Freestyle pilots fly loops, dives and chases through video goggles. They crash often and repair at the field. They need a ready-built 5-inch FPV quadcopter that arrives tuned and takes the battery packs and action cameras they already own. It flies outdoors in dry weather at 0 to 40 °C and lands on grass, gravel and concrete.

It must work with:
- a six-cell pack, 22.2 V, 1,400 mAh, 0.23 kg, with an XT60 plug, held by the pilot's own 20 mm straps
- an HD pilot camera, 20 mm wide, with two M2 threads 5 mm apart on each side
- its video transmitter, 30.5 × 32.5 × 14.5 mm, with four M1.6 threads on a 25.5 mm square
- an action camera of 0.15 kg with the usual M5 hinge

Pilots also swap transmitters, so there must be a place with the common 20, 25.5 and 30.5 mm square hole patterns.

| Target or limit | Value |
|---|---|
| Yearly volume | 2,000 |
| Mass without battery | at most 450 g |
| Outline with rotors turning | at most 350 mm wide, 300 mm long |
| Static thrust | at least 7 times flying weight, action camera fitted |
| Hover, no action camera | at least 5 min on 80% of the pack |
| Level speed | at least 120 km/h |
| Pilot camera angle | level to at least 35° up, set by hand tools |
| Field repair | a broken rotor support is replaced with hex keys, without soldering |
| Retail price, without pack, radio and goggles | about €550 |

The designer's answer:

Positions are in mm from the point midway between the rotors, with the nose toward -y and z up from the underside.

**1. What four rotors must lift**

At the mass limit the craft flies at 0.45 + 0.23 + 0.15 = 0.83 kg, or 8.1 N. Seven times that is 57 N, so each rotor needs 14.2 N. I design for 16 N. That load sizes the arms and their clamp. With 64 N of thrust and no action camera, the craft can pull about 10 g, so the pack presses on its seat with 0.23 × 10 × 9.81 = 23 N.

**2. A wide rectangle, because the blades pass beside the body**

The propellers are 130 across. The 300 mm length limit allows a square of at most 170 a side, which leaves 40 mm between left and right discs. The body needs 41 there. Raising the rotors above the body would clear it, but needs longer shafts.

I put the motors 180 apart across and 140 along. The outline is 310 × 270 and front and rear discs clear each other by 10. The blade tips turn only about 2 mm below the top plate, so that plate narrows to about 41 at the rear discs, leaving some 4 mm to the tips.

**3. Loose arms in a clamped sandwich**

A one-piece frame has fewer joints, but one broken arm scraps it and every board must move to a new one. I use four separate arms between a bottom plate above them and a counter plate below.

- Six countersunk M3 screws close the sandwich. Four pass through the arm roots and two lie in the seams between front and rear arms.
- A tongue on each root lies in a supporting plate with 0.05 play, so the screws alone don't set the arm's direction.
- The arm is flat with straight holes. Turned or flipped, one shape serves all four corners.

**4. Sheet material and thickness**

Carbon-epoxy sheet costs more than phenolic laminate, conducts and shields antennas, but it is much stiffer. I choose it; the program lists it as phenolic laminate.

The arm is 6 thick. Where it leaves the root fillet it is 10.6 wide and 74 from the motor: 16 × 74 / (10.6 × 6² / 6) = 19 MPa. At 4 thick the stress would be 42 MPa and the sag more than three times as large.

The top plate is 2 thick. With 23 N midway between standoffs 50.5 apart, the moment is 290 N mm. Between vent and strap slots about 19 mm of width remains, which gives 23 MPa.

**5. Propeller and motor**

- **Pitch.** At radius 48 the blade falls 2.9 over 9.9, a pitch of 2π × 48 × 2.9 / 9.9 = 88 mm. At 30,000 rpm that is 44 m/s, or 159 km/h before slip. A 63.5 mm pitch gives only 114 km/h.
- **Speed.** A 1,750 rpm/V motor reaches 38,850 rpm unloaded on 22.2 V. One of 1,300 rpm/V stops at 28,860, short of the 30,000 needed.
- **Torque.** Full thrust takes an estimated 0.16 N m. At 5.5 mN m per ampere, 35 A gives 0.19 N m peak. The running rating is 0.08 N m, so full thrust is for bursts.

The motor is a direct-drive outrunner with a stator 22 across and 7 high. Its base and bell are 7075 aluminium and its shaft is commercially pure titanium, grade 2. Two 4 × 9 × 4 ball bearings sit against shoulders in the base. The 16 N of thrust pulls the shaft screw up through an O-ring and washer onto the lower bearing. The O-ring takes up end play, but it also lets the bell rise slightly under thrust; its preload against the 16 N has still to be worked out.

**6. Stacked boards set the body height**

Side by side, the two boards would take the length needed for the transmitter and receiver. I stack them on four M3 screws at 20 × 20, with silicone grommets against vibration. The screws end at z = 28.5 and the top plate's underside is at 32, so 20 mm standoffs suffice. Curved slots in the bottom plate separate the stack's seats from the arm clamp.

The transmitter lies behind the stack and the receiver stands ahead of it. Both bays carry all three hole patterns.

**7. Pilot camera**

Two 7075 cheeks stand 23 apart around the 20 mm camera. A silicone plate on each side is squeezed from 1.6 to 1.5 and holds the angle by friction. One M2 screw a side is the pivot. The other runs in a curved slot whose ends stop the tilt at 0° and 40°.

**8. Plugging, straps and cables**

- The XT60's pins are soldered through a small board. It bears on the top plate's underside when the plug is pulled, so the solder joints to the leads aren't loaded.
- Two 14 AWG leads have a service loop that lets the top plate lift 40. The usual soft silicone insulation is easily cut by a carbon edge, so these wires have hard ETFE insulation, 2.4 across, and over it a shrunk polyolefin sleeve 0.4 thick. That makes 3.2, which fits the slots in the connector's cap.
- Each motor's three 20 AWG leads run under a cover on the arm, pass outside the standoff and are soldered to the speed controller.
- The camera's coaxial lead runs aft past the stack. The transmitter and receiver leads end in plugs.

**9. Making 2,000 a year**

- **Routed laminate:** six kinds of plate, with no tooling per shape. The narrowest slots are 1.7.
- **Turned, then milled, broached or ground where needed:** standoffs, motor bases, bells, shafts and flux rings. The cheeks are milled.
- **Injection moulded:** polycarbonate propellers and TPU guards, holders and action camera mount. These repeat enough to pay for moulds. Their tall outer faces have draft, and the antenna holder's slanted seat is split so that it needs no slide.
- **Compression moulded:** silicone camera plates.
- **Extruded and cut:** PVC wire covers.
- **Etched and soldered:** three boards.
- **Bought:** wound stators, magnets, bearings, camera, transmitter, receiver, antennas, connectors, leads, sleeves and fasteners.

**10. Assembly**

1. Press the nuts into the bottom plate and drive the stack screws up.
2. Add the pinned supporting plate, arms and counter plate. Tighten the clamp and fit the standoffs.
3. Build and balance the motors. Screw them on through the guards and add the wire covers.
4. Fit the speed controller and the receiver tray. Shrink the sleeves onto the battery leads. Solder the power leads while the board lies open.
5. Add the flight controller, transmitter, antennas and camera cage, and plug them in.
6. Solder the battery leads to the connector, close the top plate and add the action camera mount.
7. Load the flight settings, with the 60 A throttle cut-back, into the flight controller. Test without propellers, then fit them.

**11. Service**

To change an arm, remove three motor screws and six clamp screws with one 2 mm key, take off the guard and free the taped wire cover. The motor stays on its leads. The other three arms are loose meanwhile.

**12. Check against the brief**

| Target | Verdict |
|---|---|
| 2,000 a year | not shown; 8,000 motors a year must be built and balanced, and the hours for that worked out |
| Mass at most 450 g | not shown; the program gives 407 g, but lists phenolic, lighter than carbon sheet, and draws the boards bare. The sum must be redone with carbon and fitted boards |
| Outline 350 × 300 | met, 310 × 270 |
| Thrust 7 × weight | to be tested; 64 N / (0.83 × 9.81) = 7.9 at the mass limit |
| Hover 5 min | to be tested; 0.8 × 1.4 Ah × 60 / 11 A = 6.1 min |
| Level speed 120 km/h | to be tested; 159 km/h before slip and drag |
| Camera 0 to 35° | met, 0 to 40° |
| Action camera 0.15 kg | hinge fits; steadiness to be tested |
| Pack, straps, pilot camera, transmitter | met: XT60, slots 23.5 and 24 long, M2 screws 5 apart, M1.6 screws on 25.5 |
| Hole patterns | met, all three |
| Arm change | met, no soldering |
| Arrives tuned | open; flight settings must be found on a first craft, then loaded into each |
| Dry weather, 0 to 40 °C, rough landings | to be tested |
| Price €550 | not costed, which must be done before release; served by one arm shape and moulds mostly without slides |

Trade-offs and weak spots:
- **Arm flex.** At a modulus near 50 GPa, and 78 from the clamp's edge to the motor, an arm tip rises 16 × 78³ / (3 × 50,000 × 180) = 0.3 mm at full thrust. Its vibration may disturb the gyro and must be tested.
- **Heat.** The speed controller has no heat sink and relies on airflow and short bursts. Its temperature at 60 A in 40 °C air has to be worked out; if it is too high, a heat sink must be added.
- **Connector.** Full thrust draws up to 4 × 29 = 116 A, and peak torque 4 × 35 = 140 A, through a 60 A connector, up to 2.3 times its rating. The flight controller reads the current and is set to cut the throttle back to 60 A after a burst, which ends long full-throttle runs. How many seconds the connector, sleeved leads and speed controller stand, and whether the craft still reaches 120 km/h, has to be tested before release. If the parts don't stand it, the burst current must be limited further.
- **Action camera angle.** The battery plug sits behind the hinge and ends the upward tilt at an estimated 22 to 35°, depending on the camera's depth. The buyer must be asked whether that is enough; more needs a higher hinge.
- **No fuse.** Pulling the XT60 is the only full isolation. A lead damaged in a crash could short the pack through the carbon frame and start a fire, so both battery leads run in tough insulating sleeves from the connector's cap to the speed controller. A crash that cuts through sleeve and insulation can still cause it. A fuse large enough for the 140 A bursts may not open on such a short, because the carbon's resistance limits the current. The hazard stays open until a rigid guard over the leads or a fault-sensing cut-off is designed.

design.py (build123d, millimetres) builds the pieces and their assembly, and ends with product, the parts list, where each made piece names the folder of its shop programs. Its other words: bodies: what moves as one, the first standing still; joins: how the copies of a body hold; joints: a tree, each at 0 in the pose drawn; holds_by: the pair that keeps a setting, or hand, or load; stops: copies that meet at the end of a range; cables: drawn only; order: each copy with the way it comes from, and how far; show: about six seconds of the product at work; carries: the load of its use; yearly: how many are made in a year; spec: the ratings, loads, sizes and flows of such a product; drives: what moves each axis; tools: tool points with their payload; balances: it walks, flies, swims or balances. Part 1 of 2:

FILE: design.py
import math

from build123d import *


# ---- Layout. The nose points to -y. Outlines are corners (x, y, radius), given for the +x half where they are symmetric.
MOTOR_X, MOTOR_Y = 90, 70
POST_X, POST_Y, TAIL_X, TAIL_Y = 20, 25, 16, 75.5
COUNTER_T, ARM_T, BOTTOM_T, NUT_FLANGE, POST_H, TOP_T = 2.5, 6, 2.5, 1, 20, 2
ARM_TOP = COUNTER_T + ARM_T
DECK = ARM_TOP + BOTTOM_T
POST_Z = DECK + NUT_FLANGE
CEILING = POST_Z + POST_H
ROOF = CEILING + TOP_T
ARM_ANGLE = math.degrees(math.atan2(MOTOR_Y - POST_Y, MOTOR_X - POST_X))
QUARTERS = [(1, -1), (-1, -1), (-1, 1), (1, 1)]
POSTS = [(sx * POST_X, sy * POST_Y) for sx, sy in QUARTERS]
TAIL_POSTS = [(TAIL_X, TAIL_Y), (-TAIL_X, TAIL_Y)]
SEAM_X = 18
SEAMS = [(SEAM_X, 0), (-SEAM_X, 0)]
STACK_PITCH = 20  # 20 x 20 flight stack pattern
STACK = [(sx * STACK_PITCH / 2, sy * STACK_PITCH / 2) for sx, sy in QUARTERS]
M3_CLEAR, M3_CLOSE, M2_CLEAR, M16_CLEAR, NUT_HOLE = 3.2, 3.1, 2.2, 1.8, 4.5
SUNK_HEAD, TOP_PROUD = 5.6, 0.3
DRAFT, FINE_DRAFT, SHUT_OFF = 1, 0.6, 4  # the last where the halves of a mould shut on each other

# ---- Plates
TOP_OUTLINE = [(0, 76.5, 60), (20.6, 81, 4), (21, 50, 120), (25.1, 26, 8), (20.6, 0, 70), (25.1, -27, 8), (21.6, -44, 80), (18.4, -78.5, 3), (0, -77.7, 100)]
STRAP_X, STRAP_YS, STRAP_SLOT = 14, (0.5, 41.5), (4, 23.5, 1.2)  # for 20 mm webbing
CROSS_STRAP_Y, CROSS_STRAP_SLOT = 20, (24, 3.2)
VENT_Y, VENT_SLOT, VENT_W = 53, (15, 7.4), 1.7
SNAKE_Y, SNAKE_PITCH, SNAKE_HALF = 64.6, 3.3, 5.2
CHEVRON_Y, CHEVRON_HALF, CHEVRON_W, DOT_Y, DOT_SLOT = 37.5, 6, 2, 43.2, (3.6, 2)
BOTTOM_OUTLINE = [(0, 76.3, 60), (20.8, 80.5, 4), (21.3, 58, 120), (25, 28, 12), (22.8, 0, 120), (25, -31, 12), (19.8, -68, 200), (18.8, -99.4, 2.5), (0, -96.4, 70)]
REAR_BAY, FRONT_BAY, BRACE = 50, -52, 6.3
BAY_PATTERNS = [(20, M2_CLEAR), (25.5, M16_CLEAR), (30.5, M3_CLEAR)]  # the three usual board patterns
BAY_SIDE, BAY_END, BAY_INNER, WINDOW_R = 16, 20.5, 21.5, 1.2
NOSE_WINDOW_X, NOSE_WINDOW_Y = 10, -89.5
FLEX_R, FLEX_W, FLEX_LEG = 5, 1.7, 5  # slots that isolate the stack's seats
COUNTER_OUTLINE = [(0, 25, 40), (24.6, 31.5, 5), (22.8, 0, 120), (24.6, -31.5, 5), (0, -25, 40)]
ACCESS_D, ACCESS_W = 6.5, 3.5  # key holes under the stack screws
# Each arm root has a tongue that lies in a socket of the supporting plate; two spring pins locate that plate in the plates above and below it
KEY_CORNERS, KEY_PLAY = [(10, 25, 0.5), (10, 21, 1.6), (6.6, 21, 1.7), (6.6, 17.5, 1.7)], 0.05
SUPPORT_CORNERS = KEY_CORNERS + [(10.5, 17.5, 1), (10.5, 14.5, 1), (4, 14.5, 2)]
PIN_D, PIN_L, PIN_CLEAR, PIN_Y = 2, 10, 2.1, 19
PINS = [(0, PIN_Y), (0, -PIN_Y)]

# ---- Arm. The tip is given about the motor's axis, x along the arm; the root about the frame's middle.
ARM_TIP = [(-16.5, -4.1, 0), (-10, -4.1, 8), (20, -20, 3.1), (8.9, 0, 1.7), (20, 20, 3.1), (-1, 8.4, 1.7), (-7.2, 13.4, 4.5), (-12.6, 8.6, 4.5), (-12.3, 4.1, 1.7), (-16.5, 4.1, 0)]
SEAM_GAP = 0.1
ARM_ROOT = KEY_CORNERS + [(15.5, KEY_CORNERS[-1][1], 4), (15.5, 6, 4), (13.5, 3, 2), (13.5, SEAM_GAP / 2, 0), (25.8, SEAM_GAP / 2, 0), (27.2, 23, 9)]
MOTOR_PCD, ARM_BORE = 16, 7  # FPV motor pattern, M3 on a 16 circle
MOTOR_SCREW_ANGLES = (-45, 45, 135)
GUARD_Z, GUARD_H, GUARD_WALL, GUARD_PLAY, GUARD_RECESS = 0.6, 7.7, 1.1, 0.1, 6.2
LIMITER_D, LIMITER_T, LIMITER_GRIP = 4.5, 0.8, 0.1  # steel rings in the guard, through which the motor screws bear on the arm
GUARD_SEAT = COUNTER_T - LIMITER_T
GUARD_FOOT_D = 8.6  # rims that keep the motor screws' heads off the ground
COVER_FROM, COVER_L, COVER_W, COVER_TOP_W, COVER_H, COVER_SKIRT, COVER_WALL = -69, 44, 8.4, 6.8, 4, 1.6, 0.8

# ---- Motor, 2207. Heights from the arm's top face
BEARING_BORE, BEARING_D, BEARING_W, BEARING_RACE, BALL_CIRCLE, BALL_D = 4, 9, 4, 5.6, 6.4, 1.6  # 684
BEARING_ZS, BEARING_PRESS, LEAD_IN = (2.5, 10.5), 0.008, 0.3
BEARING_SEAT = BEARING_D - BEARING_PRESS  # M7
LEG_H, RIB_H, LEG_REACH, LEG_W, LEG_SPOT, BASE_FILLET = 3.2, 4.6, 11, 6.2, 4.2, 2.2
SHOULDER_D, TUBE_D, TUBE_TOP, BASE_BORE = 11.6, 10.6, 14.5, 7.8
STATOR_D, STATOR_H, STATOR_Z, SLOTS, TOOTH_W, YOKE_D, SHOE_T, SLOT_MOUTH = 22, 7, 6.7, 12, 1.7, 13, 0.6, 1.2
COIL_T, COIL_END = 0.8, 1.4
POLES, MAGNET_BORE, MAGNET_ARC = 14, 22.4, 21
RING_BORE, BELL_BORE, BELL_NECK, GLUE, RING_PLAY = 24.4, 26.7, 23.4, 0.06, 0.02  # the ring carries 17 uWb between poles at 1.85 T
RIB_BORE, MAGNET_PLAY, PUTTY_H = 23.8, 0.4, 1  # ribs in the ring space the magnets; the play is in degrees
BELL_Z, BELL_CEILING, SEAT_Z, SEAT_D = 5.3, 15.5, 18.2, 13
BELL_D, BELL_WAIST_Z, BELL_LIP_D, BELL_SHOULDER, BELL_RIM = 28.5, 10.5, 27.5, (13.6, 15), (12.2, 16.4)
STAR = 5
STAR_WINDOW = [(7.6, 0, 0.8), (11, -4.9, 0.8), (12.3, 0, 8), (11, 4.9, 0.8)]
GAP_WINDOW = [(6.3, -3.3, 0.8), (11.9, -1.3, 0.8), (11.9, 1.3, 0.8), (6.3, 3.3, 0.8)]
SHAFT_Z, SHAFT_TOP, SHAFT_D, SHAFT_PRESS, COLLAR_D, COLLAR_T, THREAD_L, SHAFT_HOLLOW = 1.4, 32.3, 5, 0.03, 6.5, 0.6, 8.5, (2.5, 8)
SHIM_T, SHAFT_TAP = 0.3, 5
JOURNAL_D = BEARING_BORE - 0.01  # ground to slide in the bearings, so that the O-ring can preload them and the bell lifts off
BELL_TURNS = (-66, -114, -110, -70)

# ---- Propeller, 130 across, 3.5 inch pitch, three blades, for an M5 shaft.
# Stations: x, leading edge y, trailing edge y, leading edge z, trailing edge z, thickness, camber, thickness of the trailing edge
HUB_D, HUB_H, HUB_BORE, HUB_CHAMFER, BLADES, ROOT_FILLET = 12.6, 7, 5.05, 0.3, 3, 1
BLADE = [(3, 4.2, -4, 4.6, 2.2, 3.2, 0, 1.5), (10, 4.2, -5.5, 6, 1.2, 2.8, 0.2, 1), (16, 4.2, -7.9, 7, 0.5, 2.2, 0.5, 0.6), (22, 3.8, -9.4, 7.1, 0.4, 1.7, 0.7, 0.6),
         (30, 2.5, -10.2, 6.4, 0.7, 1.4, 0.7, 0.6), (39, 0.3, -11, 5.4, 1.3, 1.2, 0.6, 0.6), (48, -1.9, -11.8, 4.5, 1.6, 1.1, 0.5, 0.6), (55, -3.8, -12.7, 3.9, 1.7, 1.1, 0.4, 0.6),
         (60, -5.4, -13.5, 3.4, 1.7, 1.1, 0.3, 0.6), (62.2, -6.8, -13.7, 3.1, 1.7, 1.1, 0.25, 0.6), (63.5, -9.3, -13.3, 2.6, 1.8, 1.1, 0.1, 0.6)]  # the outer blade is kept 1.1 thick and its trailing edge 0.6, so that they fill
GATE_R, GATE_POCKET_D, GATE_POCKET_H = 4.4, 2.4, 0.6  # the gate lies sunk in the hub's seat; a pocket under each blade keeps the balance
PROP_TURNS = (94, 79, 98, 80)

# ---- Camera cage. Outlines are (y, z, radius).
CAGE_GAP, CHEEK_T, CHEEK_CHAMFER = 23, 5, 0.3
CHEEK_X = (CAGE_GAP + CHEEK_T) / 2
CROSS_Y, CROSS_Z, CROSS_D, CROSS_TAP = -82, 37, 3.5, 5
CHEEK_OUTLINE = [(-102.6, 9.5, 0.8), (-104, 31, 14), (-84, 39.7, 6), (-79.6, 39.7, 2), (-79.6, CEILING, 1.6), (-71, CEILING, 1), (-71, 24, 6), (-75, 14, 6), (-79, DECK, 1), (-99.4, DECK, 1.6), (-100.8, 9.5, 0.8)]
CHEEK_FEET_YS, CHEEK_FOOT_TAPS, CHEEK_TOP_TAP = (-94.5, -85), (4.5, 7), 4.8
PIVOT_Y, PIVOT_Z, TILT, TILT_MAX, CAMERA_PITCH = -87.3, 26.1, 20, 40, 5  # the glass stands under 3 behind the cheeks, which keeps them out of its view
SEAT_Y, SEAT_MID, SOFT_SEAT, SOFT_FLANGE, SOFT_OPENING = PIVOT_Y - 1.4, PIVOT_Z - 2.3, (11.6, 13.4, 2.5), (16, 17, 3.5), (6.8, 8.4, 1.5)
SIDE_PLATE, SIDE_PLATE_T, SOFT_FLANGE_T, SOFT_WEB = (9.6, 11.4, 1.6), 1.5, 1.6, 3.3  # the flange is squeezed to 1.5 between camera and cheek
CAMERA_W, CAMERA_H, CAMERA_BACK, CAMERA_FRONT, LENS_FRONT, LENS_D, GLASS_D, CAMERA_TAP = 20, 18, 8, 5, 13, 19, 10.2, 4.5
BEZEL_D, FUNNEL_DS, FACE_D, LUG_W, LUG_D, LUG_NOTCH = 11.2, (12, 14.4), 16.8, 8, 19.5, 0.8  # rings round the glass; a lug above and below takes a filter

# ---- Action camera mount: three prongs for the usual M5 action camera hinge
MOUNT_T, MOUNT_YS = 2, (-75, -46.5)
MOUNT_OUTLINE = [(0, -44.3, 0), (10.5, -44.3, 2), (16.5, -41.8, 3), (18.3, -49, 3), (14.3, -53, 4), (14.3, -67, 8), (17.8, -72, 3), (17.8, -78.5, 3.2), (0, -77.7, 0)]
PLINTH_T, PLINTH_FOOT, PLINTH_TOP = 5, [(14, -77.3, 1), (14, -56, 4), (10.5, -44.7, 1)], [(12.2, -70, 1), (11.4, -58, 4), (9.9, -49, 1)]
SPOT_DS = (7.4, 6.2)  # flats for the front washers and the rear screw heads
HINGE_Y, HINGE_Z, PRONG_R, PRONG_T, PRONG_GAP, PRONGS_W, HINGE_BORE, HINGE_ROOM = -67, 45.5, 7, 3, 3.5, 19.2, 5.2, 7.7
PRONG_FOOT, PRONG_BACK, PRONG_ROUND, LEDGE_Z = HINGE_Y - 4, 35, 0.8, 41.5  # the back leans 35 degrees from upright
HINGE_NUT_FLATS, HINGE_NUT_DEPTH = 8, 2.5  # seat for the hinge bolt's M5 nut, ISO 4032
MOUNT_DIMPLE, MOUNT_DIMPLE_DEPTH = (16, 11, 1.5), 0.4
CORING_X, CORING_Y, CORING, CORING_H = 4, -56.5, (5, 9, 1.5), 3  # two pockets under the prongs' heel even out the wall

# ---- Battery connector, XT60. Its pins are soldered through a small board, which bears on the top plate's underside when the plug is pulled
XT_Y, XT_W, XT_D, XT_H, XT_CHAMFER, XT_WALL, XT_DEPTH, XT_PITCH, XT_PIN, XT_CUP = -38, 15.6, 8.1, 16.3, 2, 0.8, 8, 7.2, 3.5, 4.2
HOLDER_H, HOLDER_SCREW_X = 9.6, 10.3
HOLDER_OUTLINE = [(9.2, 5.7, 2), (12.7, 2, 2.5), (12.7, -2, 2.5), (9.2, -5.7, 2)]
XT_BOARD, XT_HOLE = (27.6, 13, 3.5), 4.5
HOLDER_LOWER_H, HOLDER_WEB, HOLDER_POCKET, HOLDER_POCKET_H, NUT_GRIP = 4.6, 1.5, (13.8, 10.6, 1), 3.4, 0.1  # the cap under that board
PHASE_D, BATTERY_WIRE_D, BATTERY_SLEEVE_T = 1.7, 2.4, 0.4  # 20 AWG; 14 AWG with ETFE insulation, and the polyolefin sleeve shrunk over it
BATTERY_D = BATTERY_WIRE_D + 2 * BATTERY_SLEEVE_T  # over the sleeve

# ---- Antenna. Lengths run along the stalk from the point where it sits in its holder.
ANTENNA_Y, ANTENNA_Z, ANTENNA_LEAN, STALK_D, STALK_FOOT = 84, 22, 30, 4, -6
NECK_AT, NECK_D, HEAD_AT, HEAD_TOP, HEAD_D, HEAD_TOP_D = 34.3, 6.4, 39.2, 56.3, 17.4, 16
SLEEVE_D, SLEEVE_H, BRIDGE_Z, GRIP = 8, 15, 5, 0.3  # TPU seats are smaller by GRIP than what they hold
BRIDGE_OUTLINE = [(0, 90, 0), (4, 90, 2), (4, 83, 2), (14.5, 78.3, 0), (14.5, 75.3, 0), (4, 78, 3), (0, 78, 0)]
TONGUE_OUTLINE, TONGUE_H = [(3.6, 97.5, 3), (3.6, 88.5, 0.5)], 5
DIPOLE_Y, DIPOLE_L, DIPOLE_D, DIPOLE_HUB, DIPOLE_STEM = 93.8, 44, 2, (9, 4.6, 4), (4, 5.5)

# ---- Electronics
POST_D, POST_TAP = 5, 7
BOARD_T, BOARD_HOLE, GROMMET_D, GROMMET_END, GROMMET_SQUEEZE = 1.6, 4, 6, 2.5, 0.4
GROMMET_H = BOARD_T + 2 * GROMMET_END
ESC_SIZE, FC_SIZE = (38, 42, 3), (30, 37.5, 2)
FC_Y = (ESC_SIZE[1] - FC_SIZE[1]) / 2  # the rear edges lie flush, with the link sockets one above the other
ESC_Z = POST_Z + GROMMET_END
FC_Z = ESC_Z + GROMMET_H
PHASE_X, PHASE_YS, BATTERY_PAD_X, BATTERY_PAD_Y, CAP_PAD_X, CAP_PAD_Y = 17, (3.2, 10, 16.8), 6.7, -17.1, 1.5, -18.8
SH_H, SH_DEPTH, SH_PLUG_OUT, SH_FLOOR, SH_SIDES, SH_GRIP, SH_CAVITY = 2.9, 4.3, 1.8, 0.7, 0.8, 0.04, (3, 1.8)  # JST SH, 1 mm pitch
LINK_Y, RX_SOCKET_Y = 20.2, -15.7
COAX_POST, COAX_PLUG, FLAT_PLUG = (2, 1.2), (3, 2), (7, 4, 1.6)  # U.FL, and the camera lead's flat plug
VIDEO_SIZE, VIDEO_PITCH, VIDEO_TAP = (30.5, 32.5, 14.5), 25.5, 8.5
VIDEO_POWER_AT, VIDEO_CAMERA_AT, VIDEO_ANTENNA_AT, RX_ANTENNA_AT = (-6.5, 3), (7, 10), (0, 6.5), (-4, 8.5)  # sockets: x and height
CAP_D, CAP_L, CAP_Y, RX_SIZE, RX_Y = 10, 16, -31.5, (15, 3, 13.5), -62
TRAY_T, TRAY_WALL, POCKET_H, HOOP_Y, HOOP_L, STOP_H = 1.2, 1.4, 6, -33, 7, 6
TRAY_OUTLINE = [(7, -25, 2), (8, -37, 2), (13, -39, 2), (13, -46, 2), (9.6, -50, 3), (9.6, -65.6, 1.5)]
TRAY_SCREWS = [(sx * BAY_PATTERNS[0][0] / 2, FRONT_BAY + BAY_PATTERNS[0][0] / 2) for sx in (1, -1)]

UP = (Align.CENTER, Align.CENTER, Align.MIN)
DOWN = (Align.CENTER, Align.CENTER, Align.MAX)


# ---- Sketch helpers
def rounded(corners, grow=0):
    """A face through corners (x, y, radius), standing off from them by grow."""
    if sum(a[0] * b[1] - b[0] * a[1] for a, b in zip(corners, corners[1:] + corners[:1])) < 0:
        corners = corners[::-1]
    points, radii = [], []
    for before, corner, after in zip(corners[-1:] + corners, corners, corners[1:] + corners[:1]):
        here = Vector(corner[:2])
        a, b = (here - Vector(before[:2])).normalized(), (Vector(after[:2]) - here).normalized()
        points.append(here + Vector(a.Y + b.Y, -a.X - b.X) * (grow / (1 + a.dot(b))))
        radii.append(corner[2] and corner[2] + (grow if a.cross(b).Z > 0 else -grow))
    with BuildSketch() as sketch:
        with BuildLine():
            FilletPolyline(points, radius=radii, close=True)
        make_face()
    return sketch.sketch.face()


def drafted(corners, z0, z1, angle, grow=0):
    """A prism over an outline that narrows by angle from z0 toward z1."""
    with BuildPart() as prism:
        loft([Pos(0, 0, z0) * rounded(corners, grow), Pos(0, 0, z1) * rounded(corners, grow - abs(z1 - z0) * math.tan(math.radians(angle)))], ruled=True)
    return prism.part


def both_sides(half):
    """The corners of a half outline, followed by their mirror images."""
    return half + [(-x, y, r) for x, y, r in reversed(half) if x]


def polar(radius, angle):
    return radius * math.cos(math.radians(angle)), radius * math.sin(math.radians(angle))


def square(pitch, y):
    return [(sx * pitch / 2, y + sy * pitch / 2) for sx, sy in QUARTERS]


def section(points):
    """A half section (r, z) standing in the XZ plane, for revolving."""
    with BuildSketch(Plane.XZ) as sketch:
        Polygon(*points, align=None)
    return sketch.sketch


def on_arm(x, y):
    """A point about the rear +x motor, x along its arm, in the frame's coordinates."""
    c, s = polar(1, ARM_ANGLE)
    return MOTOR_X + x * c - y * s, MOTOR_Y + x * s + y * c


MOUNT_SCREWS = [(sx * CHEEK_X, y) for y in MOUNT_YS for sx in (1, -1)]
HOLDER_SCREWS = [(sx * HOLDER_SCREW_X, XT_Y) for sx in (1, -1)]
CHEEK_SCREWS = [(sx * CHEEK_X, y) for y in CHEEK_FEET_YS for sx in (1, -1)]
MOTOR_SCREWS = [polar(MOTOR_PCD / 2, a) for a in MOTOR_SCREW_ANGLES]


def top_openings():
    with BuildSketch() as openings:
        with Locations([(sx * STRAP_X, y) for y in STRAP_YS for sx in (1, -1)]):
            RectangleRounded(*STRAP_SLOT)
        with Locations((0, CROSS_STRAP_Y), (0, -CROSS_STRAP_Y)):
            SlotOverall(*CROSS_STRAP_SLOT)
        with Locations((0, XT_Y)):
            RectangleRounded(XT_W + 0.3, XT_D + 0.6, 1.1)
        # vents over the video unit
        with Locations((0, VENT_Y)):
            SlotOverall(*VENT_SLOT)
        with Locations((0, DOT_Y)):
            SlotOverall(*DOT_SLOT)
        for sx in (1, -1):
            SlotCenterPoint((sx * CHEVRON_HALF / 2, CHEVRON_Y + CHEVRON_HALF / 2), (0, CHEVRON_Y), CHEVRON_W)
        with Locations((0, SNAKE_Y)):
            SlotCenterToCenter(2 * SNAKE_HALF, VENT_W)
        for side in (1, -1):
            SlotCenterPoint((0, SNAKE_Y + side * SNAKE_PITCH), (SNAKE_HALF, SNAKE_Y + side * SNAKE_PITCH), VENT_W)
            SlotArc(Edge.make_three_point_arc((-side * SNAKE_HALF, SNAKE_Y), (-side * (SNAKE_HALF + SNAKE_PITCH / 2), SNAKE_Y + side * SNAKE_PITCH / 2), (-side * SNAKE_HALF, SNAKE_Y + side * SNAKE_PITCH)), VENT_W)
    return openings.sketch


def make_top_plate():
    with BuildPart() as plate:
        extrude(rounded(both_sides(TOP_OUTLINE)), TOP_T)
        extrude(top_openings(), TOP_T, dir=(0, 0, 1), mode=Mode.SUBTRACT)
        with Locations(Plane.XY.offset(TOP_T)):
            with Locations(POSTS + TAIL_POSTS):
                CounterSinkHole(M3_CLEAR / 2, SUNK_HEAD / 2 - TOP_PROUD, counter_sink_angle=90)
            with Locations(MOUNT_SCREWS[:2]):
                Hole(M3_CLEAR / 2)
            with Locations(MOUNT_SCREWS[2:]):
                Hole(NUT_HOLE / 2)
            with Locations(HOLDER_SCREWS):
                Hole(M2_CLEAR / 2)
    return plate.part


def bottom_openings():
    def wedge(reach):
        return rounded([(0, BRACE, WINDOW_R), (reach - BRACE, reach, WINDOW_R), (BRACE - reach, reach, WINDOW_R)])

    with BuildSketch() as openings:
        for y, angle, reach in [(REAR_BAY, 0, BAY_END), (REAR_BAY, 180, BAY_INNER), (FRONT_BAY, 0, BAY_INNER), *[(y, a, BAY_SIDE) for y in (REAR_BAY, FRONT_BAY) for a in (90, -90)]]:
            add(Location((0, y), angle) * wedge(reach))
        add(rounded(both_sides([(0, FRONT_BAY - BRACE, WINDOW_R), (NOSE_WINDOW_X, FRONT_BAY - BRACE - NOSE_WINDOW_X, WINDOW_R), (NOSE_WINDOW_X, NOSE_WINDOW_Y, WINDOW_R)])))
        for (sx, sy), (x, y) in zip(QUARTERS, STACK):
            SlotCenterPoint((x - sx * FLEX_LEG / 2, y + sy * FLEX_R), (x, y + sy * FLEX_R), FLEX_W)
            SlotCenterPoint((x + sx * FLEX_R, y - sy * FLEX_LEG / 2), (x + sx * FLEX_R, y), FLEX_W)
            dx, dy = polar(FLEX_R, 45)
            SlotArc(Edge.make_three_point_arc((x, y + sy * FLEX_R), (x + sx * dx, y + sy * dy), (x + sx * FLEX_R, y)), FLEX_W)
    return openings.sketch


def make_bottom_plate():
    with BuildPart() as plate:
        extrude(rounded(both_sides(BOTTOM_OUTLINE)), BOTTOM_T)
        extrude(bottom_openings(), BOTTOM_T, dir=(0, 0, 1), mode=Mode.SUBTRACT)
        with Locations(POSTS + TAIL_POSTS + SEAMS + STACK):
            Hole(NUT_HOLE / 2)
        with Locations(CHEEK_SCREWS):
            Hole(M3_CLEAR / 2)
        with Locations(PINS):
            Hole(PIN_CLEAR / 2)
        for pitch, d in BAY_PATTERNS:
            with Locations(square(pitch, REAR_BAY) + square(pitch, FRONT_BAY)):
                Hole(d / 2)
    return plate.part


def make_counter_plate():
    with BuildPart() as plate:
        extrude(rounded(both_sides(COUNTER_OUTLINE)), COUNTER_T)
        with BuildSketch():
            with Locations(STACK):
                Circle(ACCESS_D / 2)
            with GridLocations(STACK_PITCH, 0, 2, 1):
                Rectangle(ACCESS_W, STACK_PITCH)
        extrude(amount=COUNTER_T, mode=Mode.SUBTRACT)
        with Locations([Location((x, y, 0), (180, 0, 0)) for x, y in POSTS + SEAMS]):
            CounterSinkHole(M3_CLEAR / 2, SUNK_HEAD / 2, counter_sink_angle=90)
        with Locations(PINS):
            Hole(PIN_CLEAR / 2)
    return plate.part


def make_supporting_plate():
    """Keys the left arm roots to the right ones; its waist leaves the stack's seats free."""
    with BuildPart() as plate:
        extrude(rounded(both_sides(SUPPORT_CORNERS + [(x, -y, r) for x, y, r in reversed(SUPPORT_CORNERS)]), -KEY_PLAY), ARM_T)
        with Locations(PINS):
            Hole(PIN_D / 2)
    return plate.part


ARM_OUTLINE = ARM_ROOT + [(*on_arm(x, y), r) for x, y, r in ARM_TIP[1:-1]]


def make_arm():
    """The rear +x arm; turned or flipped over, it serves at all four corners."""
    with BuildPart() as arm:
        extrude(rounded(ARM_OUTLINE), ARM_T)
        with Locations(on_arm(0, 0)):
            Hole(ARM_BORE / 2)
        with Locations([on_arm(*p) for p in MOTOR_SCREWS]):
            Hole(M3_CLEAR / 2)
        with Locations((POST_X, POST_Y), SEAMS[0]):
            Hole(M3_CLOSE / 2)
    return arm.part


def make_camera_side_plate():
    """Lies in the frame's y (as x) and z (as y). The slot's ends are the tilt's stops."""
    px, py = PIVOT_Y - SEAT_Y, PIVOT_Z - SEAT_MID
    with BuildPart() as plate:
        with BuildSketch():
            RectangleRounded(*SIDE_PLATE)
            with Locations((px, py)):
                Circle(M2_CLEAR / 2, mode=Mode.SUBTRACT)
                SlotArc(Edge.make_three_point_arc(*[polar(CAMERA_PITCH, -90 - a) for a in (1, TILT_MAX / 2, TILT_MAX - 1)]), M2_CLEAR, mode=Mode.SUBTRACT)
        extrude(amount=SIDE_PLATE_T)
    return plate.part


# ---- Aluminium frame pieces
def make_spacer(d, length, thread, depth):
    with BuildPart() as post:
        Cylinder(d / 2, length, align=UP)
        chamfer(post.edges().filter_by(GeomType.CIRCLE), 0.2)
        core = thread - {3: 0.5, 2: 0.4}[thread]
        Hole(core / 2)
        Cylinder(thread / 2, depth, align=UP, mode=Mode.SUBTRACT)
        with Locations((0, 0, length)):
            Cylinder(thread / 2, depth, align=DOWN, mode=Mode.SUBTRACT)
    return post.part


def make_standoff():
    return make_spacer(POST_D, POST_H, 3, POST_TAP)


def make_cross_standoff():
    # Its knurl is rolled on the lathe and not drawn
    return make_spacer(CROSS_D, CAGE_GAP, 2, CROSS_TAP)


def cheek_face():
    with BuildSketch() as face:
        add(rounded(CHEEK_OUTLINE))
        with Locations((SEAT_Y, SEAT_MID)):
            RectangleRounded(*SOFT_SEAT, mode=Mode.SUBTRACT)
    return face.sketch.face()


CHEEK_TAPS = [*[(y, DECK, 1, depth) for y, depth in zip(CHEEK_FEET_YS, CHEEK_FOOT_TAPS)], (MOUNT_YS[0], CEILING, -1, CHEEK_TOP_TAP)]


def make_cheek():
    """Lies in the frame's y (as x) and z (as y); the same on both sides."""
    with BuildPart() as cheek:
        extrude(cheek_face(), CHEEK_T / 2, both=True)
        chamfer(cheek.faces().filter_by(Plane.XY).edges(), CHEEK_CHAMFER)
        with Locations((CROSS_Y, CROSS_Z)):
            Hole(M2_CLEAR / 2)
        for y, z, way, depth in CHEEK_TAPS:
            with Locations(Plane((y, z, 0), z_dir=(0, way, 0))):
                Cylinder(1.5, depth, align=UP, mode=Mode.SUBTRACT)
                Cylinder(1.25, depth + 1, align=UP, mode=Mode.SUBTRACT)
    return cheek.part


# ---- Moulded soft pieces
def make_soft_plate():
    """Silicone: a flange against the camera, a plug in the cheek, and a nest for the side plate."""
    with BuildPart() as plate:
        with BuildSketch():
            RectangleRounded(*SOFT_FLANGE)
        extrude(amount=SOFT_FLANGE_T)
        with BuildSketch():
            RectangleRounded(*SOFT_SEAT)
        extrude(amount=SOFT_WEB + SIDE_PLATE_T)
        with BuildSketch(Plane.XY.offset(SOFT_WEB)):
            RectangleRounded(*SIDE_PLATE)
        extrude(amount=SIDE_PLATE_T, mode=Mode.SUBTRACT)
        with BuildSketch():
            RectangleRounded(*SOFT_OPENING)
        extrude(amount=SOFT_WEB, mode=Mode.SUBTRACT)
    return plate.part


GUARD_MOUTH = Plane((ARM_TIP[0][0], 0, GUARD_H / 2), x_dir=(0, 1, 0), z_dir=Vector(1, 0, 0).rotate(Axis.Y, -SHUT_OFF))  # the open end leans


def guard_body(gap, z0, z1, hand):
    """The arm tip's outline, standing off by gap at z0 and opening upward with the draft."""
    (x0, y0, _), (x1, y1, _) = ARM_TIP[0], ARM_TIP[-1]
    return drafted([(x, hand * y, r) for x, y, r in [(x0 - 8, y0, 0), *ARM_TIP[1:-1], (x1 - 8, y1, 0)]], z0, z1, -FINE_DRAFT, gap)


def make_guard(hand):
    with BuildPart() as guard:
        add(guard_body(GUARD_PLAY + GUARD_WALL, 0, GUARD_H, hand))
        add(guard_body(GUARD_PLAY, COUNTER_T - GUARD_Z, GUARD_H + 1, hand), mode=Mode.SUBTRACT)
        split(bisect_by=GUARD_MOUTH)
        Hole(ARM_BORE / 2)
        with Locations([Location((x, hand * y, -GUARD_Z), (180, 0, 0)) for x, y in MOTOR_SCREWS]):
            Cone(GUARD_FOOT_D / 2, GUARD_FOOT_D / 2 - 0.1, GUARD_Z, align=DOWN)
            CounterBoreHole((LIMITER_D - LIMITER_GRIP) / 2, GUARD_RECESS / 2, GUARD_SEAT)
    return guard.part


def make_guard_a():
    return make_guard(1)


def make_guard_b():
    return make_guard(-1)


def cover_section(inset):
    half, top = COVER_W / 2 - inset, COVER_TOP_W / 2 - inset * 0.7
    return [(half, inset), (half, COVER_SKIRT), (top, COVER_H - inset), (-top, COVER_H - inset), (-half, COVER_SKIRT), (-half, inset)]


def make_wire_cover():
    with BuildPart() as cover:
        with BuildSketch(Plane.YZ):
            Polygon(*cover_section(0), align=None)
            Polygon(*cover_section(COVER_WALL), align=None, mode=Mode.SUBTRACT)
        extrude(amount=COVER_L)
    return cover.part


RAMP_RUN = PLINTH_TOP[0][1] - PLINTH_FOOT[0][1]
RAMP = Plane((0, PLINTH_FOOT[0][1], MOUNT_T), x_dir=(1, 0, 0), z_dir=(0, MOUNT_T - PLINTH_T, RAMP_RUN))


def prong_side():
    """The prongs from the side: round about the hinge, with a sloping back."""
    z = HINGE_Z - ROOF
    with BuildSketch(Plane.YZ) as side:
        with Locations((HINGE_Y, z)):
            Circle(PRONG_R)
        y1, z1 = HINGE_Y + polar(PRONG_R, PRONG_BACK)[0], z + polar(PRONG_R, PRONG_BACK)[1]
        Polygon((PRONG_FOOT, 0), (y1 + z1 * math.tan(math.radians(PRONG_BACK)), 0), (y1, z1), (PRONG_FOOT, z), align=None)
    return side.sketch


def hinge_nut_seat():
    with BuildSketch(Plane.YZ.offset(PRONGS_W / 2 - HINGE_NUT_DEPTH)) as seat:
        with Locations((HINGE_Y, HINGE_Z - ROOF)):
            RegularPolygon(HINGE_NUT_FLATS / 2, 6, major_radius=False)
    return seat.sketch


def make_camera_mount():
    """Three prongs on a thick plinth, which spans from the front screws to the rear ones."""
    z = HINGE_Z - ROOF
    with BuildPart() as prongs:
        extrude(prong_side(), PRONGS_W / 2, both=True)
        with BuildSketch():
            with Locations((0, HINGE_Y)):
                Rectangle(PRONGS_W, 40)
        extrude(amount=20, taper=FINE_DRAFT, mode=Mode.INTERSECT)
        fillet([e for e in prongs.edges() if abs(e.center().X) > PRONG_GAP and e.bounding_box().max.Z > z], PRONG_ROUND)
    with BuildPart() as gaps:
        with BuildSketch(Plane.YZ):
            with Locations((HINGE_Y, z)):
                Circle(HINGE_ROOM)
            with Locations((HINGE_Y, LEDGE_Z - ROOF)):
                Rectangle(20, 20, align=(Align.MIN, Align.MIN))
            with Locations((HINGE_Y, z - HINGE_ROOM + 0.5)):
                Rectangle(20, 20, align=(Align.MAX, Align.MIN))
        extrude(amount=PRONGS_W, both=True)
        with BuildSketch(Plane.XY.offset(2 * z)):
            with Locations([(sx * (PRONG_T + PRONG_GAP) / 2, HINGE_Y) for sx in (1, -1)]):
                Rectangle(PRONG_GAP + 2 * z * math.tan(math.radians(FINE_DRAFT)), 40)
        extrude(amount=-2 * z, taper=FINE_DRAFT, mode=Mode.INTERSECT)
    with BuildPart() as dimple:
        with BuildSketch():
            with Locations((0, PLINTH_FOOT[0][1])):
                RectangleRounded(*MOUNT_DIMPLE)
        extrude(amount=PLINTH_T)
        split(bisect_by=RAMP.offset(-MOUNT_DIMPLE_DEPTH))
    with BuildPart() as mount:
        extrude(rounded([c for c in both_sides(MOUNT_OUTLINE) if c[0]]), MOUNT_T)
        loft([Pos(0, 0, MOUNT_T) * rounded(both_sides(PLINTH_FOOT)), Pos(0, 0, PLINTH_T) * rounded(both_sides(PLINTH_TOP))], ruled=True)
        for y, d in zip(MOUNT_YS, SPOT_DS):
            with Locations([(sx * CHEEK_X, y, MOUNT_T) for sx in (1, -1)]):
                Cone(d / 2, d / 2 + 0.2, PLINTH_T, align=UP, mode=Mode.SUBTRACT)
        add(dimple.part, mode=Mode.SUBTRACT)
        add(prongs.part)
        add(gaps.part, mode=Mode.SUBTRACT)
        with BuildSketch():
            with Locations([(sx * CORING_X, CORING_Y) for sx in (1, -1)]):
                RectangleRounded(*CORING)
        extrude(amount=CORING_H, taper=DRAFT, mode=Mode.SUBTRACT)
        with Locations(Plane.YZ * Pos(HINGE_Y, z)):
            Hole(HINGE_BORE / 2)
        extrude(hinge_nut_seat(), HINGE_NUT_DEPTH, mode=Mode.SUBTRACT)
        with Locations(MOUNT_SCREWS):
            Hole(M3_CLEAR / 2)
    return mount.part


XT_OUTLINE = [(-XT_W / 2, -XT_D / 2, 1), (XT_W / 2 - XT_CHAMFER, -XT_D / 2, 1.2), (XT_W / 2, XT_CHAMFER - XT_D / 2, 1.2), (XT_W / 2, XT_D / 2 - XT_CHAMFER, 1.2), (XT_W / 2 - XT_CHAMFER, XT_D / 2, 1.2), (-XT_W / 2, XT_D / 2, 1)]


def make_upper_holder():
    with BuildPart() as holder:
        add(drafted(both_sides(HOLDER_OUTLINE), 0, HOLDER_H, DRAFT))
        add(drafted(XT_OUTLINE, HOLDER_H, 0, -FINE_DRAFT, 0.05), mode=Mode.SUBTRACT)
        with GridLocations(2 * HOLDER_SCREW_X, 0, 2, 1):
            Hole(M2_CLEAR / 2)
    return holder.part


def make_lower_holder():
    """A cap under the connector's board: it covers the solder joints, grips the two leads and holds the two nuts."""
    with BuildPart() as holder:
        with BuildSketch():
            RectangleRounded(*XT_BOARD)
        extrude(amount=-HOLDER_LOWER_H, taper=DRAFT)
        with BuildSketch():
            RectangleRounded(*HOLDER_POCKET)
            with Locations([(sx * XT_PITCH / 2, -XT_BOARD[1] / 2) for sx in (1, -1)]):
                Rectangle(BATTERY_D, 4)
        extrude(amount=-HOLDER_POCKET_H, taper=FINE_DRAFT, mode=Mode.SUBTRACT)
        with BuildSketch(Plane.XY.offset(-HOLDER_WEB)):
            with GridLocations(2 * HOLDER_SCREW_X, 0, 2, 1):
                RegularPolygon((4 - NUT_GRIP) / 2, 6, major_radius=False)
        extrude(amount=-HOLDER_LOWER_H, taper=-FINE_DRAFT, mode=Mode.SUBTRACT)
        with GridLocations(2 * HOLDER_SCREW_X, 0, 2, 1):
            Hole(M2_CLEAR / 2)
    return holder.part


STALK_WAY = (0, *polar(1, 90 - ANTENNA_LEAN))
SEAT_PARTING = Plane((0, ANTENNA_Y, ANTENNA_Z - POST_Z), x_dir=(1, 0, 0), z_dir=(0, *polar(1, SHUT_OFF)))


def stalk_room(side):
    """Half of the slanted seat: open upward behind its middle (1), open downward ahead of it (-1), so that it needs no slide."""
    with BuildPart() as room:
        with BuildSketch(Plane((0, ANTENNA_Y, ANTENNA_Z - POST_Z), x_dir=(1, 0, 0), z_dir=STALK_WAY)):
            SlotCenterPoint((0, -side * 5), (0, 0), STALK_D - GRIP)
        extrude(amount=25, both=True)
        split(bisect_by=SEAT_PARTING, keep=Keep.TOP if side > 0 else Keep.BOTTOM)
    return room.part


def make_antenna_holder():
    """Two sleeves that grip the tail standoffs, and a bridge with the stalk's slanted seat, and a tongue that holds the T antenna."""
    with BuildPart() as holder:
        add(drafted([c for c in both_sides(BRIDGE_OUTLINE) if c[0]], BRIDGE_Z, SLEEVE_H - 1, DRAFT))
        add(drafted(both_sides(TONGUE_OUTLINE), BRIDGE_Z, BRIDGE_Z + TONGUE_H, DRAFT))
        with Locations([(x, y, BRIDGE_Z) for x, y in TAIL_POSTS]):
            Cone(SLEEVE_D / 2, SLEEVE_D / 2 - 0.2, SLEEVE_H - BRIDGE_Z, align=UP)
            Cone(SLEEVE_D / 2 - 0.1, SLEEVE_D / 2, BRIDGE_Z, align=DOWN)
        with Locations(TAIL_POSTS):
            Hole((POST_D - GRIP) / 2)
        with Locations((0, DIPOLE_Y)):
            Hole((DIPOLE_STEM[0] - GRIP) / 2)
        add(stalk_room(1), mode=Mode.SUBTRACT)
        add(stalk_room(-1), mode=Mode.SUBTRACT)
    return holder.part


def hoop(grow, length):
    """An arch over the capacitor, standing off from it by grow, with drafted legs."""
    r, axis = CAP_D / 2 + grow, TRAY_T + CAP_D / 2
    lean = axis * math.tan(math.radians(DRAFT))
    with BuildPart() as arch:
        with BuildSketch(Plane.XZ.offset(-HOOP_Y)):
            with BuildLine():
                Polyline((r, axis), (r + lean, 0), (-r - lean, 0), (-r, axis))
                ThreePointArc((-r, axis), (0, axis + r), (r, axis))
            make_face()
        extrude(amount=length, both=True)
        with BuildSketch():
            with Locations((0, HOOP_Y)):
                Rectangle(2 * CAP_D, length)
        extrude(amount=2 * CAP_D, taper=3, mode=Mode.INTERSECT)
    return arch.part


def make_receiver_holder():
    """A tray with a pocket for the receiver, and a closed hoop and an end stop for the capacitor. The hoop is moulded through a window in the floor."""
    with BuildPart() as tray:
        extrude(rounded(both_sides(TRAY_OUTLINE)), TRAY_T)
        add(hoop(TRAY_WALL - GRIP / 2, HOOP_L))
        add(hoop(-GRIP / 2, HOOP_L + 1), mode=Mode.SUBTRACT)
        with BuildSketch(Plane.XY.offset(TRAY_T)):
            with Locations((0, CAP_Y - (CAP_L + TRAY_WALL) / 2)):
                RectangleRounded(CAP_D, TRAY_WALL, 0.5)
        extrude(amount=STOP_H, taper=FINE_DRAFT)
        with BuildSketch(Plane.XY.offset(TRAY_T)):
            with Locations((0, RX_Y)):
                RectangleRounded(RX_SIZE[0] + 2 * TRAY_WALL, RX_SIZE[1] + 2 * TRAY_WALL, 1.2)
        extrude(amount=POCKET_H, taper=FINE_DRAFT)
        with BuildSketch(Plane.XY.offset(TRAY_T + POCKET_H)):
            with Locations((0, RX_Y)):
                RectangleRounded(RX_SIZE[0] - GRIP, RX_SIZE[1] - GRIP, 0.4)
        extrude(amount=-POCKET_H, taper=FINE_DRAFT, mode=Mode.SUBTRACT)
        with Locations(TRAY_SCREWS):
            Hole(M2_CLEAR / 2)
    return tray.part


# ---- Motor
def base_star():
    """Four legs at 45 degrees to the arm; the leads leave between two of them."""
    with BuildSketch() as star:
        for angle in (45, -45):
            SlotOverall(2 * LEG_REACH, LEG_W, rotation=angle)
        Circle(SHOULDER_D / 2 + 0.8)
        fillet([v for v in star.vertices() if abs(Vector(v).length - SHOULDER_D / 2 - 0.8) < 0.01 and min(abs(v.X), abs(v.Y)) > 0.1], BASE_FILLET)
    return star.sketch.face()


def base_outside():
    return [(LEG_REACH + 0.5, 0), (LEG_REACH + 0.5, LEG_H), (LEG_REACH - 1.2, LEG_H), (MOTOR_PCD / 2, RIB_H), (SHOULDER_D / 2, RIB_H), (SHOULDER_D / 2, STATOR_Z),
            ((TUBE_D - GLUE) / 2, STATOR_Z), ((TUBE_D - GLUE) / 2, TUBE_TOP - LEAD_IN), ((TUBE_D - GLUE) / 2 - LEAD_IN, TUBE_TOP)]


def make_motor_base():
    r, low, high = BEARING_SEAT / 2, BEARING_ZS[0] + BEARING_W, BEARING_ZS[1]
    with BuildPart() as base:
        revolve(section(base_outside() + [(r + LEAD_IN, TUBE_TOP), (r, TUBE_TOP - LEAD_IN), (r, high), (BASE_BORE / 2, high), (BASE_BORE / 2, low), (r, low), (r, LEAD_IN), (r + LEAD_IN, 0)]))
        extrude(base_star(), TUBE_TOP, dir=(0, 0, 1), mode=Mode.INTERSECT)
        with Locations((0, 0, RIB_H)):
            with PolarLocations(MOTOR_PCD / 2, 4, 45):
                Cylinder(LEG_SPOT / 2, RIB_H - LEG_H, align=DOWN, mode=Mode.SUBTRACT)
                Hole(1.5)
    return base.part


def bell_inside():
    top = STATOR_Z + STATOR_H
    return [(BELL_BORE / 2, BELL_Z), (BELL_BORE / 2, top), (BELL_NECK / 2, top), (BELL_NECK / 2, BELL_CEILING - 0.7), (BELL_NECK / 2 - 0.7, BELL_CEILING), (SHAFT_D / 2 + LEAD_IN, BELL_CEILING)]


def bell_outside():
    """Lip, barrel, shoulder, sloping top and propeller seat."""
    with BuildLine() as line:
        ThreePointArc((BELL_LIP_D / 2, BELL_Z), (BELL_D / 2, BELL_WAIST_Z), BELL_SHOULDER)
        RadiusArc(BELL_SHOULDER, BELL_RIM, -2.2)
        Polyline(BELL_RIM, (SEAT_D / 2, SEAT_Z), (SHAFT_D / 2, SEAT_Z))
    return line.line


def bell_windows():
    with BuildSketch() as windows:
        with PolarLocations(0, STAR):
            add(rounded(STAR_WINDOW))
        with PolarLocations(0, STAR, 180 / STAR):
            add(rounded(GAP_WINDOW))
    return windows.sketch


def make_bell():
    with BuildPart() as bell:
        with BuildSketch(Plane.XZ):
            with BuildLine():
                add(bell_outside())
                Polyline((BELL_LIP_D / 2, BELL_Z), *bell_inside(), (SHAFT_D / 2, BELL_CEILING + LEAD_IN), (SHAFT_D / 2, SEAT_Z))
            make_face()
        revolve()
        extrude(Pos(0, 0, BELL_CEILING - 1) * bell_windows(), 5, dir=(0, 0, 1), mode=Mode.SUBTRACT)
    return bell.part


RING_H = STATOR_Z + STATOR_H - BELL_Z - 0.2


def sector(inner, outer, high, arc):
    with BuildPart() as part:
        revolve(section([(inner, 0), (outer, 0), (outer, high), (inner, high)]), revolution_arc=arc)
    return part.part


def make_flux_ring():
    with BuildPart() as ring:
        Cylinder((BELL_BORE - RING_PLAY) / 2, RING_H, align=UP)
        chamfer(ring.edges().group_by(Axis.Z)[-1], LEAD_IN)
        Hole(RIB_BORE / 2)
        with PolarLocations(0, POLES, -MAGNET_PLAY / 2):
            add(sector(RIB_BORE / 2 - 1, RING_BORE / 2, RING_H, MAGNET_ARC + MAGNET_PLAY), mode=Mode.SUBTRACT)
    return ring.part


def shaft_outside():
    """From the lower end: journal, step for the inner ring, collar, press seat, propeller seat, M5 thread."""
    r, top, seat = JOURNAL_D / 2, BEARING_ZS[1] + BEARING_W, (SHAFT_D + SHAFT_PRESS) / 2
    return [(r - 0.15, SHAFT_Z), (r, SHAFT_Z + 0.15), (r, top), (BEARING_RACE / 2 - 0.1, top), (COLLAR_D / 2, BELL_CEILING - COLLAR_T), (COLLAR_D / 2, BELL_CEILING),
            (seat, BELL_CEILING), (seat, SEAT_Z - 0.3), (SHAFT_D / 2, SEAT_Z), (SHAFT_D / 2, SHAFT_TOP - 0.6), (SHAFT_D / 2 - 0.6, SHAFT_TOP)]


def make_shaft():
    d, deep = SHAFT_HOLLOW
    with BuildPart() as shaft:
        revolve(section(shaft_outside() + [(d / 2, SHAFT_TOP), (d / 2, SHAFT_TOP - deep), (0, SHAFT_TOP - deep), (0, SHAFT_Z + SHAFT_TAP + 1.5),
                                           (1.25, SHAFT_Z + SHAFT_TAP + 1.5), (1.25, SHAFT_Z + SHAFT_TAP), (1.5, SHAFT_Z + SHAFT_TAP), (1.5, SHAFT_Z)]))
    return shaft.part


def make_magnet():
    return sector(MAGNET_BORE / 2, (RING_BORE - GLUE) / 2, STATOR_H, MAGNET_ARC)


def make_putty():
    return sector(MAGNET_BORE / 2 + 0.2, (RING_BORE - GLUE) / 2, PUTTY_H, MAGNET_ARC)


def make_stator_core():
    with BuildPart() as core:
        with BuildSketch():
            Circle(STATOR_D / 2)
            Circle(STATOR_D / 2 - SHOE_T, mode=Mode.SUBTRACT)
            with PolarLocations(STATOR_D / 2, SLOTS, 180 / SLOTS):
                Rectangle(3, SLOT_MOUTH, mode=Mode.SUBTRACT)
            with PolarLocations((STATOR_D + YOKE_D - SHOE_T) / 4 - 0.2, SLOTS):
                Rectangle((STATOR_D - YOKE_D) / 2, TOOTH_W)
            Circle(YOKE_D / 2)
            Circle(TUBE_D / 2, mode=Mode.SUBTRACT)
        extrude(amount=STATOR_H)
    return core.part


def make_winding():
    """Twelve coils, joined underneath by their crossovers."""
    inner, outer = YOKE_D / 2 + 0.1, STATOR_D / 2 - SHOE_T - 0.3
    with BuildPart() as coil:
        with BuildSketch(Plane.YZ.offset(inner)):
            with Locations((0, STATOR_H / 2)):
                RectangleRounded(TOOTH_W + 2 * COIL_T, STATOR_H + 2 * COIL_END, 1.3)
                Rectangle(TOOTH_W, STATOR_H, mode=Mode.SUBTRACT)
        extrude(amount=outer - inner)
    with BuildPart() as winding:
        with PolarLocations(0, SLOTS):
            add(coil.part)
        revolve(section([(inner + 0.5, -1.2), (inner + 1.5, -1.2), (inner + 1.5, -0.4), (inner + 0.5, -0.4)]))
    return winding.part


def make_ring(bore, d, width):
    with BuildPart() as ring:
        Cylinder(d / 2, width, align=UP)
        Hole(bore / 2)
    return ring.part


def make_bearing_ring(inner):
    # The balls are drawn as one bead in the outer ring, in the inner ring's groove
    with BuildPart() as ring:
        add(make_ring(*((BEARING_BORE, BEARING_RACE) if inner else (BEARING_RACE, BEARING_D)), BEARING_W))
        with Locations((0, 0, BEARING_W / 2)):
            Torus(BALL_CIRCLE / 2, BALL_D / 2, mode=Mode.SUBTRACT if inner else Mode.ADD)
    return ring.part

def make_o_ring():
    with BuildPart() as ring:
        Torus(BEARING_BORE / 2 + 0.5, 0.5)
    return ring.part


# ---- Propeller
def blade_point(station, along, arch, lift, hand):
    """A control point: along the chord, raised by arch times the camber, and lifted off that mean line."""
    x, y0, y1, z0, z1, _, camber, _ = station
    return Vector(x, hand * (y0 + (y1 - y0) * along), z0 + (z1 - z0) * along + camber * arch + lift)


def blade_section(station, hand):
    """An aerofoil with a round nose, thickest at a third of the chord: one curve from the trailing edge over the back and along the face."""
    thick, edge = station[5], station[7]
    swell = 1.3 * thick - edge / 2
    points = [blade_point(station, *control, hand) for control in ((1, 0, edge / 2), (0, 4, swell), (-1 / 3, -16 / 3, 0), (0, 4, -swell), (1, 0, -edge / 2))]
    return Face(Wire([Edge.make_bezier(*points), Edge.make_line(points[-1], points[0])]))


def make_propeller(hand):
    with BuildPart() as blade:
        loft([blade_section(station, hand) for station in BLADE])
    with BuildPart() as prop:
        Cone(HUB_D / 2, HUB_D / 2 - HUB_H * math.tan(math.radians(DRAFT)), HUB_H, align=UP, rotation=(0, 0, 60))
        with PolarLocations(0, BLADES):
            add(blade.part)
        fillet(prop.faces().filter_by(GeomType.CONE).edges().filter_by(GeomType.BSPLINE), ROOT_FILLET)
        chamfer(prop.edges().filter_by(GeomType.CIRCLE).group_by(Axis.Z)[-1], HUB_CHAMFER)
        Cone(HUB_BORE / 2, HUB_BORE / 2 + HUB_H * math.tan(math.radians(FINE_DRAFT)), HUB_H, align=UP, mode=Mode.SUBTRACT)
        with PolarLocations(GATE_R, BLADES):
            Cone(GATE_POCKET_D / 2, GATE_POCKET_D / 2 - GATE_POCKET_H * math.tan(math.radians(SHUT_OFF)), GATE_POCKET_H, align=UP, mode=Mode.SUBTRACT)
    return prop.part


def make_propeller_ccw():
    return make_propeller(1)


def make_propeller_cw():
    return make_propeller(-1)


# ---- Boards, bare
def make_board(size, y=0):
    with BuildPart() as board:
        with BuildSketch():
            with Locations((0, y)):
                RectangleRounded(*size)
        extrude(amount=BOARD_T)
        with Locations(STACK):
            Hole(BOARD_HOLE / 2)
    return board.part


def make_speed_controller():
    return make_board(ESC_SIZE)


def make_flight_controller():
    return make_board(FC_SIZE, FC_Y)


def make_connector_board():
    with BuildPart() as board:
        with BuildSketch():
            RectangleRounded(*XT_BOARD)
        extrude(amount=BOARD_T)
        with GridLocations(XT_PITCH, 0, 2, 1):
            Hole(XT_HOLE / 2)
        with GridLocations(2 * HOLDER_SCREW_X, 0, 2, 1):
            Hole(M2_CLEAR / 2)
    return board.part


# ---- Bought units
def make_camera():
    """About its pivot, looking along -y."""
    face = Plane((0, 0, -CAMERA_PITCH / 2), x_dir=(1, 0, 0), z_dir=(0, -1, 0))
    with BuildPart() as camera:
        with BuildSketch(face.offset(-CAMERA_BACK)):
            add(rounded(both_sides([(6.6, CAMERA_H / 2, 2), (CAMERA_W / 2, 6, 2), (CAMERA_W / 2, -6, 2), (6.6, -CAMERA_H / 2, 2)])))
        extrude(amount=CAMERA_BACK + CAMERA_FRONT)
        chamfer(camera.faces().sort_by(Axis.Y)[-1].edges(), 1.2)
        with Locations(face):
            Cylinder(LENS_D / 2 - 1.2, LENS_FRONT - 4, align=UP)
        with BuildSketch(face.offset(LENS_FRONT - 4.5)):
            add(rounded(both_sides([(6.8, 8.8, 0.5), (9.8, 5.8, 1), (9.8, -5.8, 1), (6.8, -8.8, 0.5)])))
        extrude(amount=3)
        with BuildSketch(face.offset(LENS_FRONT - 5)):
            Circle(LENS_D / 2)
            Rectangle(LENS_D, CAMERA_H - 0.6, mode=Mode.INTERSECT)
            with GridLocations(LUG_W + LUG_NOTCH, LENS_D, 2, 2):
                Rectangle(LUG_NOTCH, 3.6, mode=Mode.SUBTRACT)
        extrude(amount=4.5)
        with BuildSketch(face.offset(LENS_FRONT - 3)):
            Circle(LUG_D / 2)
            Rectangle(LUG_W, LUG_D, mode=Mode.INTERSECT)
            Circle(FACE_D / 2)
        extrude(amount=3)
        with Locations(face.offset(LENS_FRONT)):
            Cone(FUNNEL_DS[0] / 2, FUNNEL_DS[1] / 2, 0.9, align=DOWN, mode=Mode.SUBTRACT)
            with Locations((0, 0, -0.5)):
                Cylinder(BEZEL_D / 2, 1, align=DOWN)
            Cylinder(GLASS_D / 2, 2, align=DOWN, mode=Mode.SUBTRACT)
        with Locations([Plane((sx * CAMERA_W / 2, 0, z), z_dir=(sx, 0, 0)) for sx in (1, -1) for z in (0, -CAMERA_PITCH)]):
            Cylinder(1, CAMERA_TAP, align=DOWN, mode=Mode.SUBTRACT)
    return camera.part


def make_lens():
    with BuildPart() as lens:
        with BuildSketch(Plane.XZ):
            with BuildLine():
                Polyline((0, 2.4), (0, 0), (GLASS_D / 2, 0), (GLASS_D / 2, 1.2))
                TangentArc((0, 2.4), (GLASS_D / 2, 1.2), tangent=(1, 0))
            make_face()
        revolve()
    return lens.part


# Sockets in the video unit's and the receiver's own coordinates
VIDEO_POWER = Location((VIDEO_POWER_AT[0], -VIDEO_SIZE[1] / 2, VIDEO_POWER_AT[1]), 180)
VIDEO_CAMERA = Location((VIDEO_CAMERA_AT[0], -VIDEO_SIZE[1] / 2, VIDEO_CAMERA_AT[1]), 180)
VIDEO_ANTENNA = Location((VIDEO_ANTENNA_AT[0], VIDEO_SIZE[1] / 2, VIDEO_ANTENNA_AT[1]), (-90, 0, 0))
RX_ANTENNA = Location((RX_ANTENNA_AT[0], -RX_SIZE[1] / 2, RX_ANTENNA_AT[1]), (90, 0, 0))


def make_video_unit():
    with BuildPart() as unit:
        with BuildSketch():
            RectangleRounded(*VIDEO_SIZE[:2], 2.5)
        extrude(amount=VIDEO_SIZE[2])
        with Locations((0, 0, VIDEO_SIZE[2])):
            with GridLocations(2.6, 0, 8, 1):
                Box(1.2, 24, 1, align=DOWN, mode=Mode.SUBTRACT)
        with Locations(square(VIDEO_PITCH, 0)):
            Cylinder(0.8, VIDEO_TAP, align=UP, mode=Mode.SUBTRACT)
        with BuildSketch(Plane.YZ.offset(VIDEO_SIZE[0] / 2)):
            with Locations((0, 5)):
                SlotOverall(8.4, 2.6)  # USB-C
        extrude(amount=-6, mode=Mode.SUBTRACT)
        with Locations(VIDEO_POWER * Pos(0, 0, SH_FLOOR)):
            Box(6 + SH_SIDES, *SH_CAVITY, align=(Align.CENTER, Align.MAX, Align.MIN), mode=Mode.SUBTRACT)
        with Locations(VIDEO_CAMERA):
            Box(*FLAT_PLUG, align=(Align.CENTER, Align.MAX, Align.CENTER), mode=Mode.SUBTRACT)
        with Locations(VIDEO_ANTENNA):
            Cylinder(COAX_POST[0] / 2, COAX_POST[1], align=UP)
    return unit.part


def make_camera_plug():
    with BuildPart() as plug:
        Box(FLAT_PLUG[0] + SH_GRIP, *FLAT_PLUG[1:], align=(Align.CENTER, Align.MAX, Align.CENTER))
        Box(FLAT_PLUG[0] + 1, SH_PLUG_OUT, FLAT_PLUG[2] + 1, align=(Align.CENTER, Align.MIN, Align.CENTER))
    return plug.part


def make_coaxial_plug():
    """Snaps over its post along z; the lead leaves along +y."""
    with BuildPart() as plug:
        Cylinder(COAX_PLUG[0] / 2, COAX_PLUG[1], align=UP)
        with Locations((0, 0, COAX_PLUG[1])):
            Box(1.6, COAX_PLUG[0], 1.6, align=(Align.CENTER, Align.MIN, Align.MAX))
        Cylinder((COAX_POST[0] - SH_GRIP) / 2, COAX_POST[1], align=UP, mode=Mode.SUBTRACT)
    return plug.part


def make_receiver_antenna():
    """About the shoulder of its hub; the stem points up, with the lead inside."""
    with BuildPart() as antenna:
        Box(*DIPOLE_HUB, align=DOWN)
        fillet(antenna.edges().filter_by(Axis.X), 1)
        with Locations((0, 0, -DIPOLE_HUB[2] / 2)):
            Cylinder(DIPOLE_D / 2, DIPOLE_L, rotation=(0, 90, 0))
        Cylinder(DIPOLE_STEM[0] / 2, DIPOLE_STEM[1], align=UP)
        chamfer(antenna.edges().group_by(Axis.Z)[-1], LEAD_IN)
    return antenna.part


def make_antenna():
    with BuildPart() as antenna:
        with BuildSketch(Plane.XZ):
            with BuildLine():
                Polyline((NECK_D / 2, NECK_AT), (STALK_D / 2, NECK_AT), (STALK_D / 2, STALK_FOOT), (0, STALK_FOOT), (0, HEAD_TOP), (HEAD_TOP_D / 2 - 0.6, HEAD_TOP),
                         (HEAD_TOP_D / 2, HEAD_TOP - 0.6), (HEAD_D / 2, HEAD_AT + 0.4), (HEAD_D / 2 - 0.4, HEAD_AT))
                RadiusArc((HEAD_D / 2 - 0.4, HEAD_AT), (NECK_D / 2, NECK_AT), -5.5)
            make_face()
        revolve()
    return antenna.part


def make_xt60():
    with BuildPart() as housing:
        extrude(rounded(XT_OUTLINE), XT_H)
        extrude(Pos(0, 0, XT_H) * rounded(XT_OUTLINE, -XT_WALL), -XT_DEPTH, mode=Mode.SUBTRACT)
        with GridLocations(XT_PITCH, 0, 2, 1):
            Hole(XT_PIN / 2)
    return housing.part


def make_xt60_pin():
    top = XT_H - 1
    with BuildPart() as pin:
        revolve(section([(0, 0), (XT_CUP / 2 - 0.3, -0.5), (XT_CUP / 2 - 0.3, -XT_CUP), (XT_CUP / 2, -XT_CUP), (XT_CUP / 2, 0), (XT_PIN / 2, 0), (XT_PIN / 2, top - 0.8), (XT_PIN / 2 - 0.8, top), (0, top)]))
        with Locations((0, 0, top)):
            Box(0.5, XT_PIN + 1, 5, align=DOWN, mode=Mode.SUBTRACT)
        with Locations((0, 0, -XT_CUP)):  # the open side of the solder cup
            Box(XT_CUP, XT_CUP, XT_CUP - BOARD_T, align=(Align.CENTER, Align.MAX, Align.MIN), mode=Mode.SUBTRACT)
    return pin.part


def make_capacitor():
    with BuildPart() as can:
        Cylinder(CAP_D / 2, CAP_L)
        fillet(can.edges().filter_by(GeomType.CIRCLE), 0.6)
    return can.part
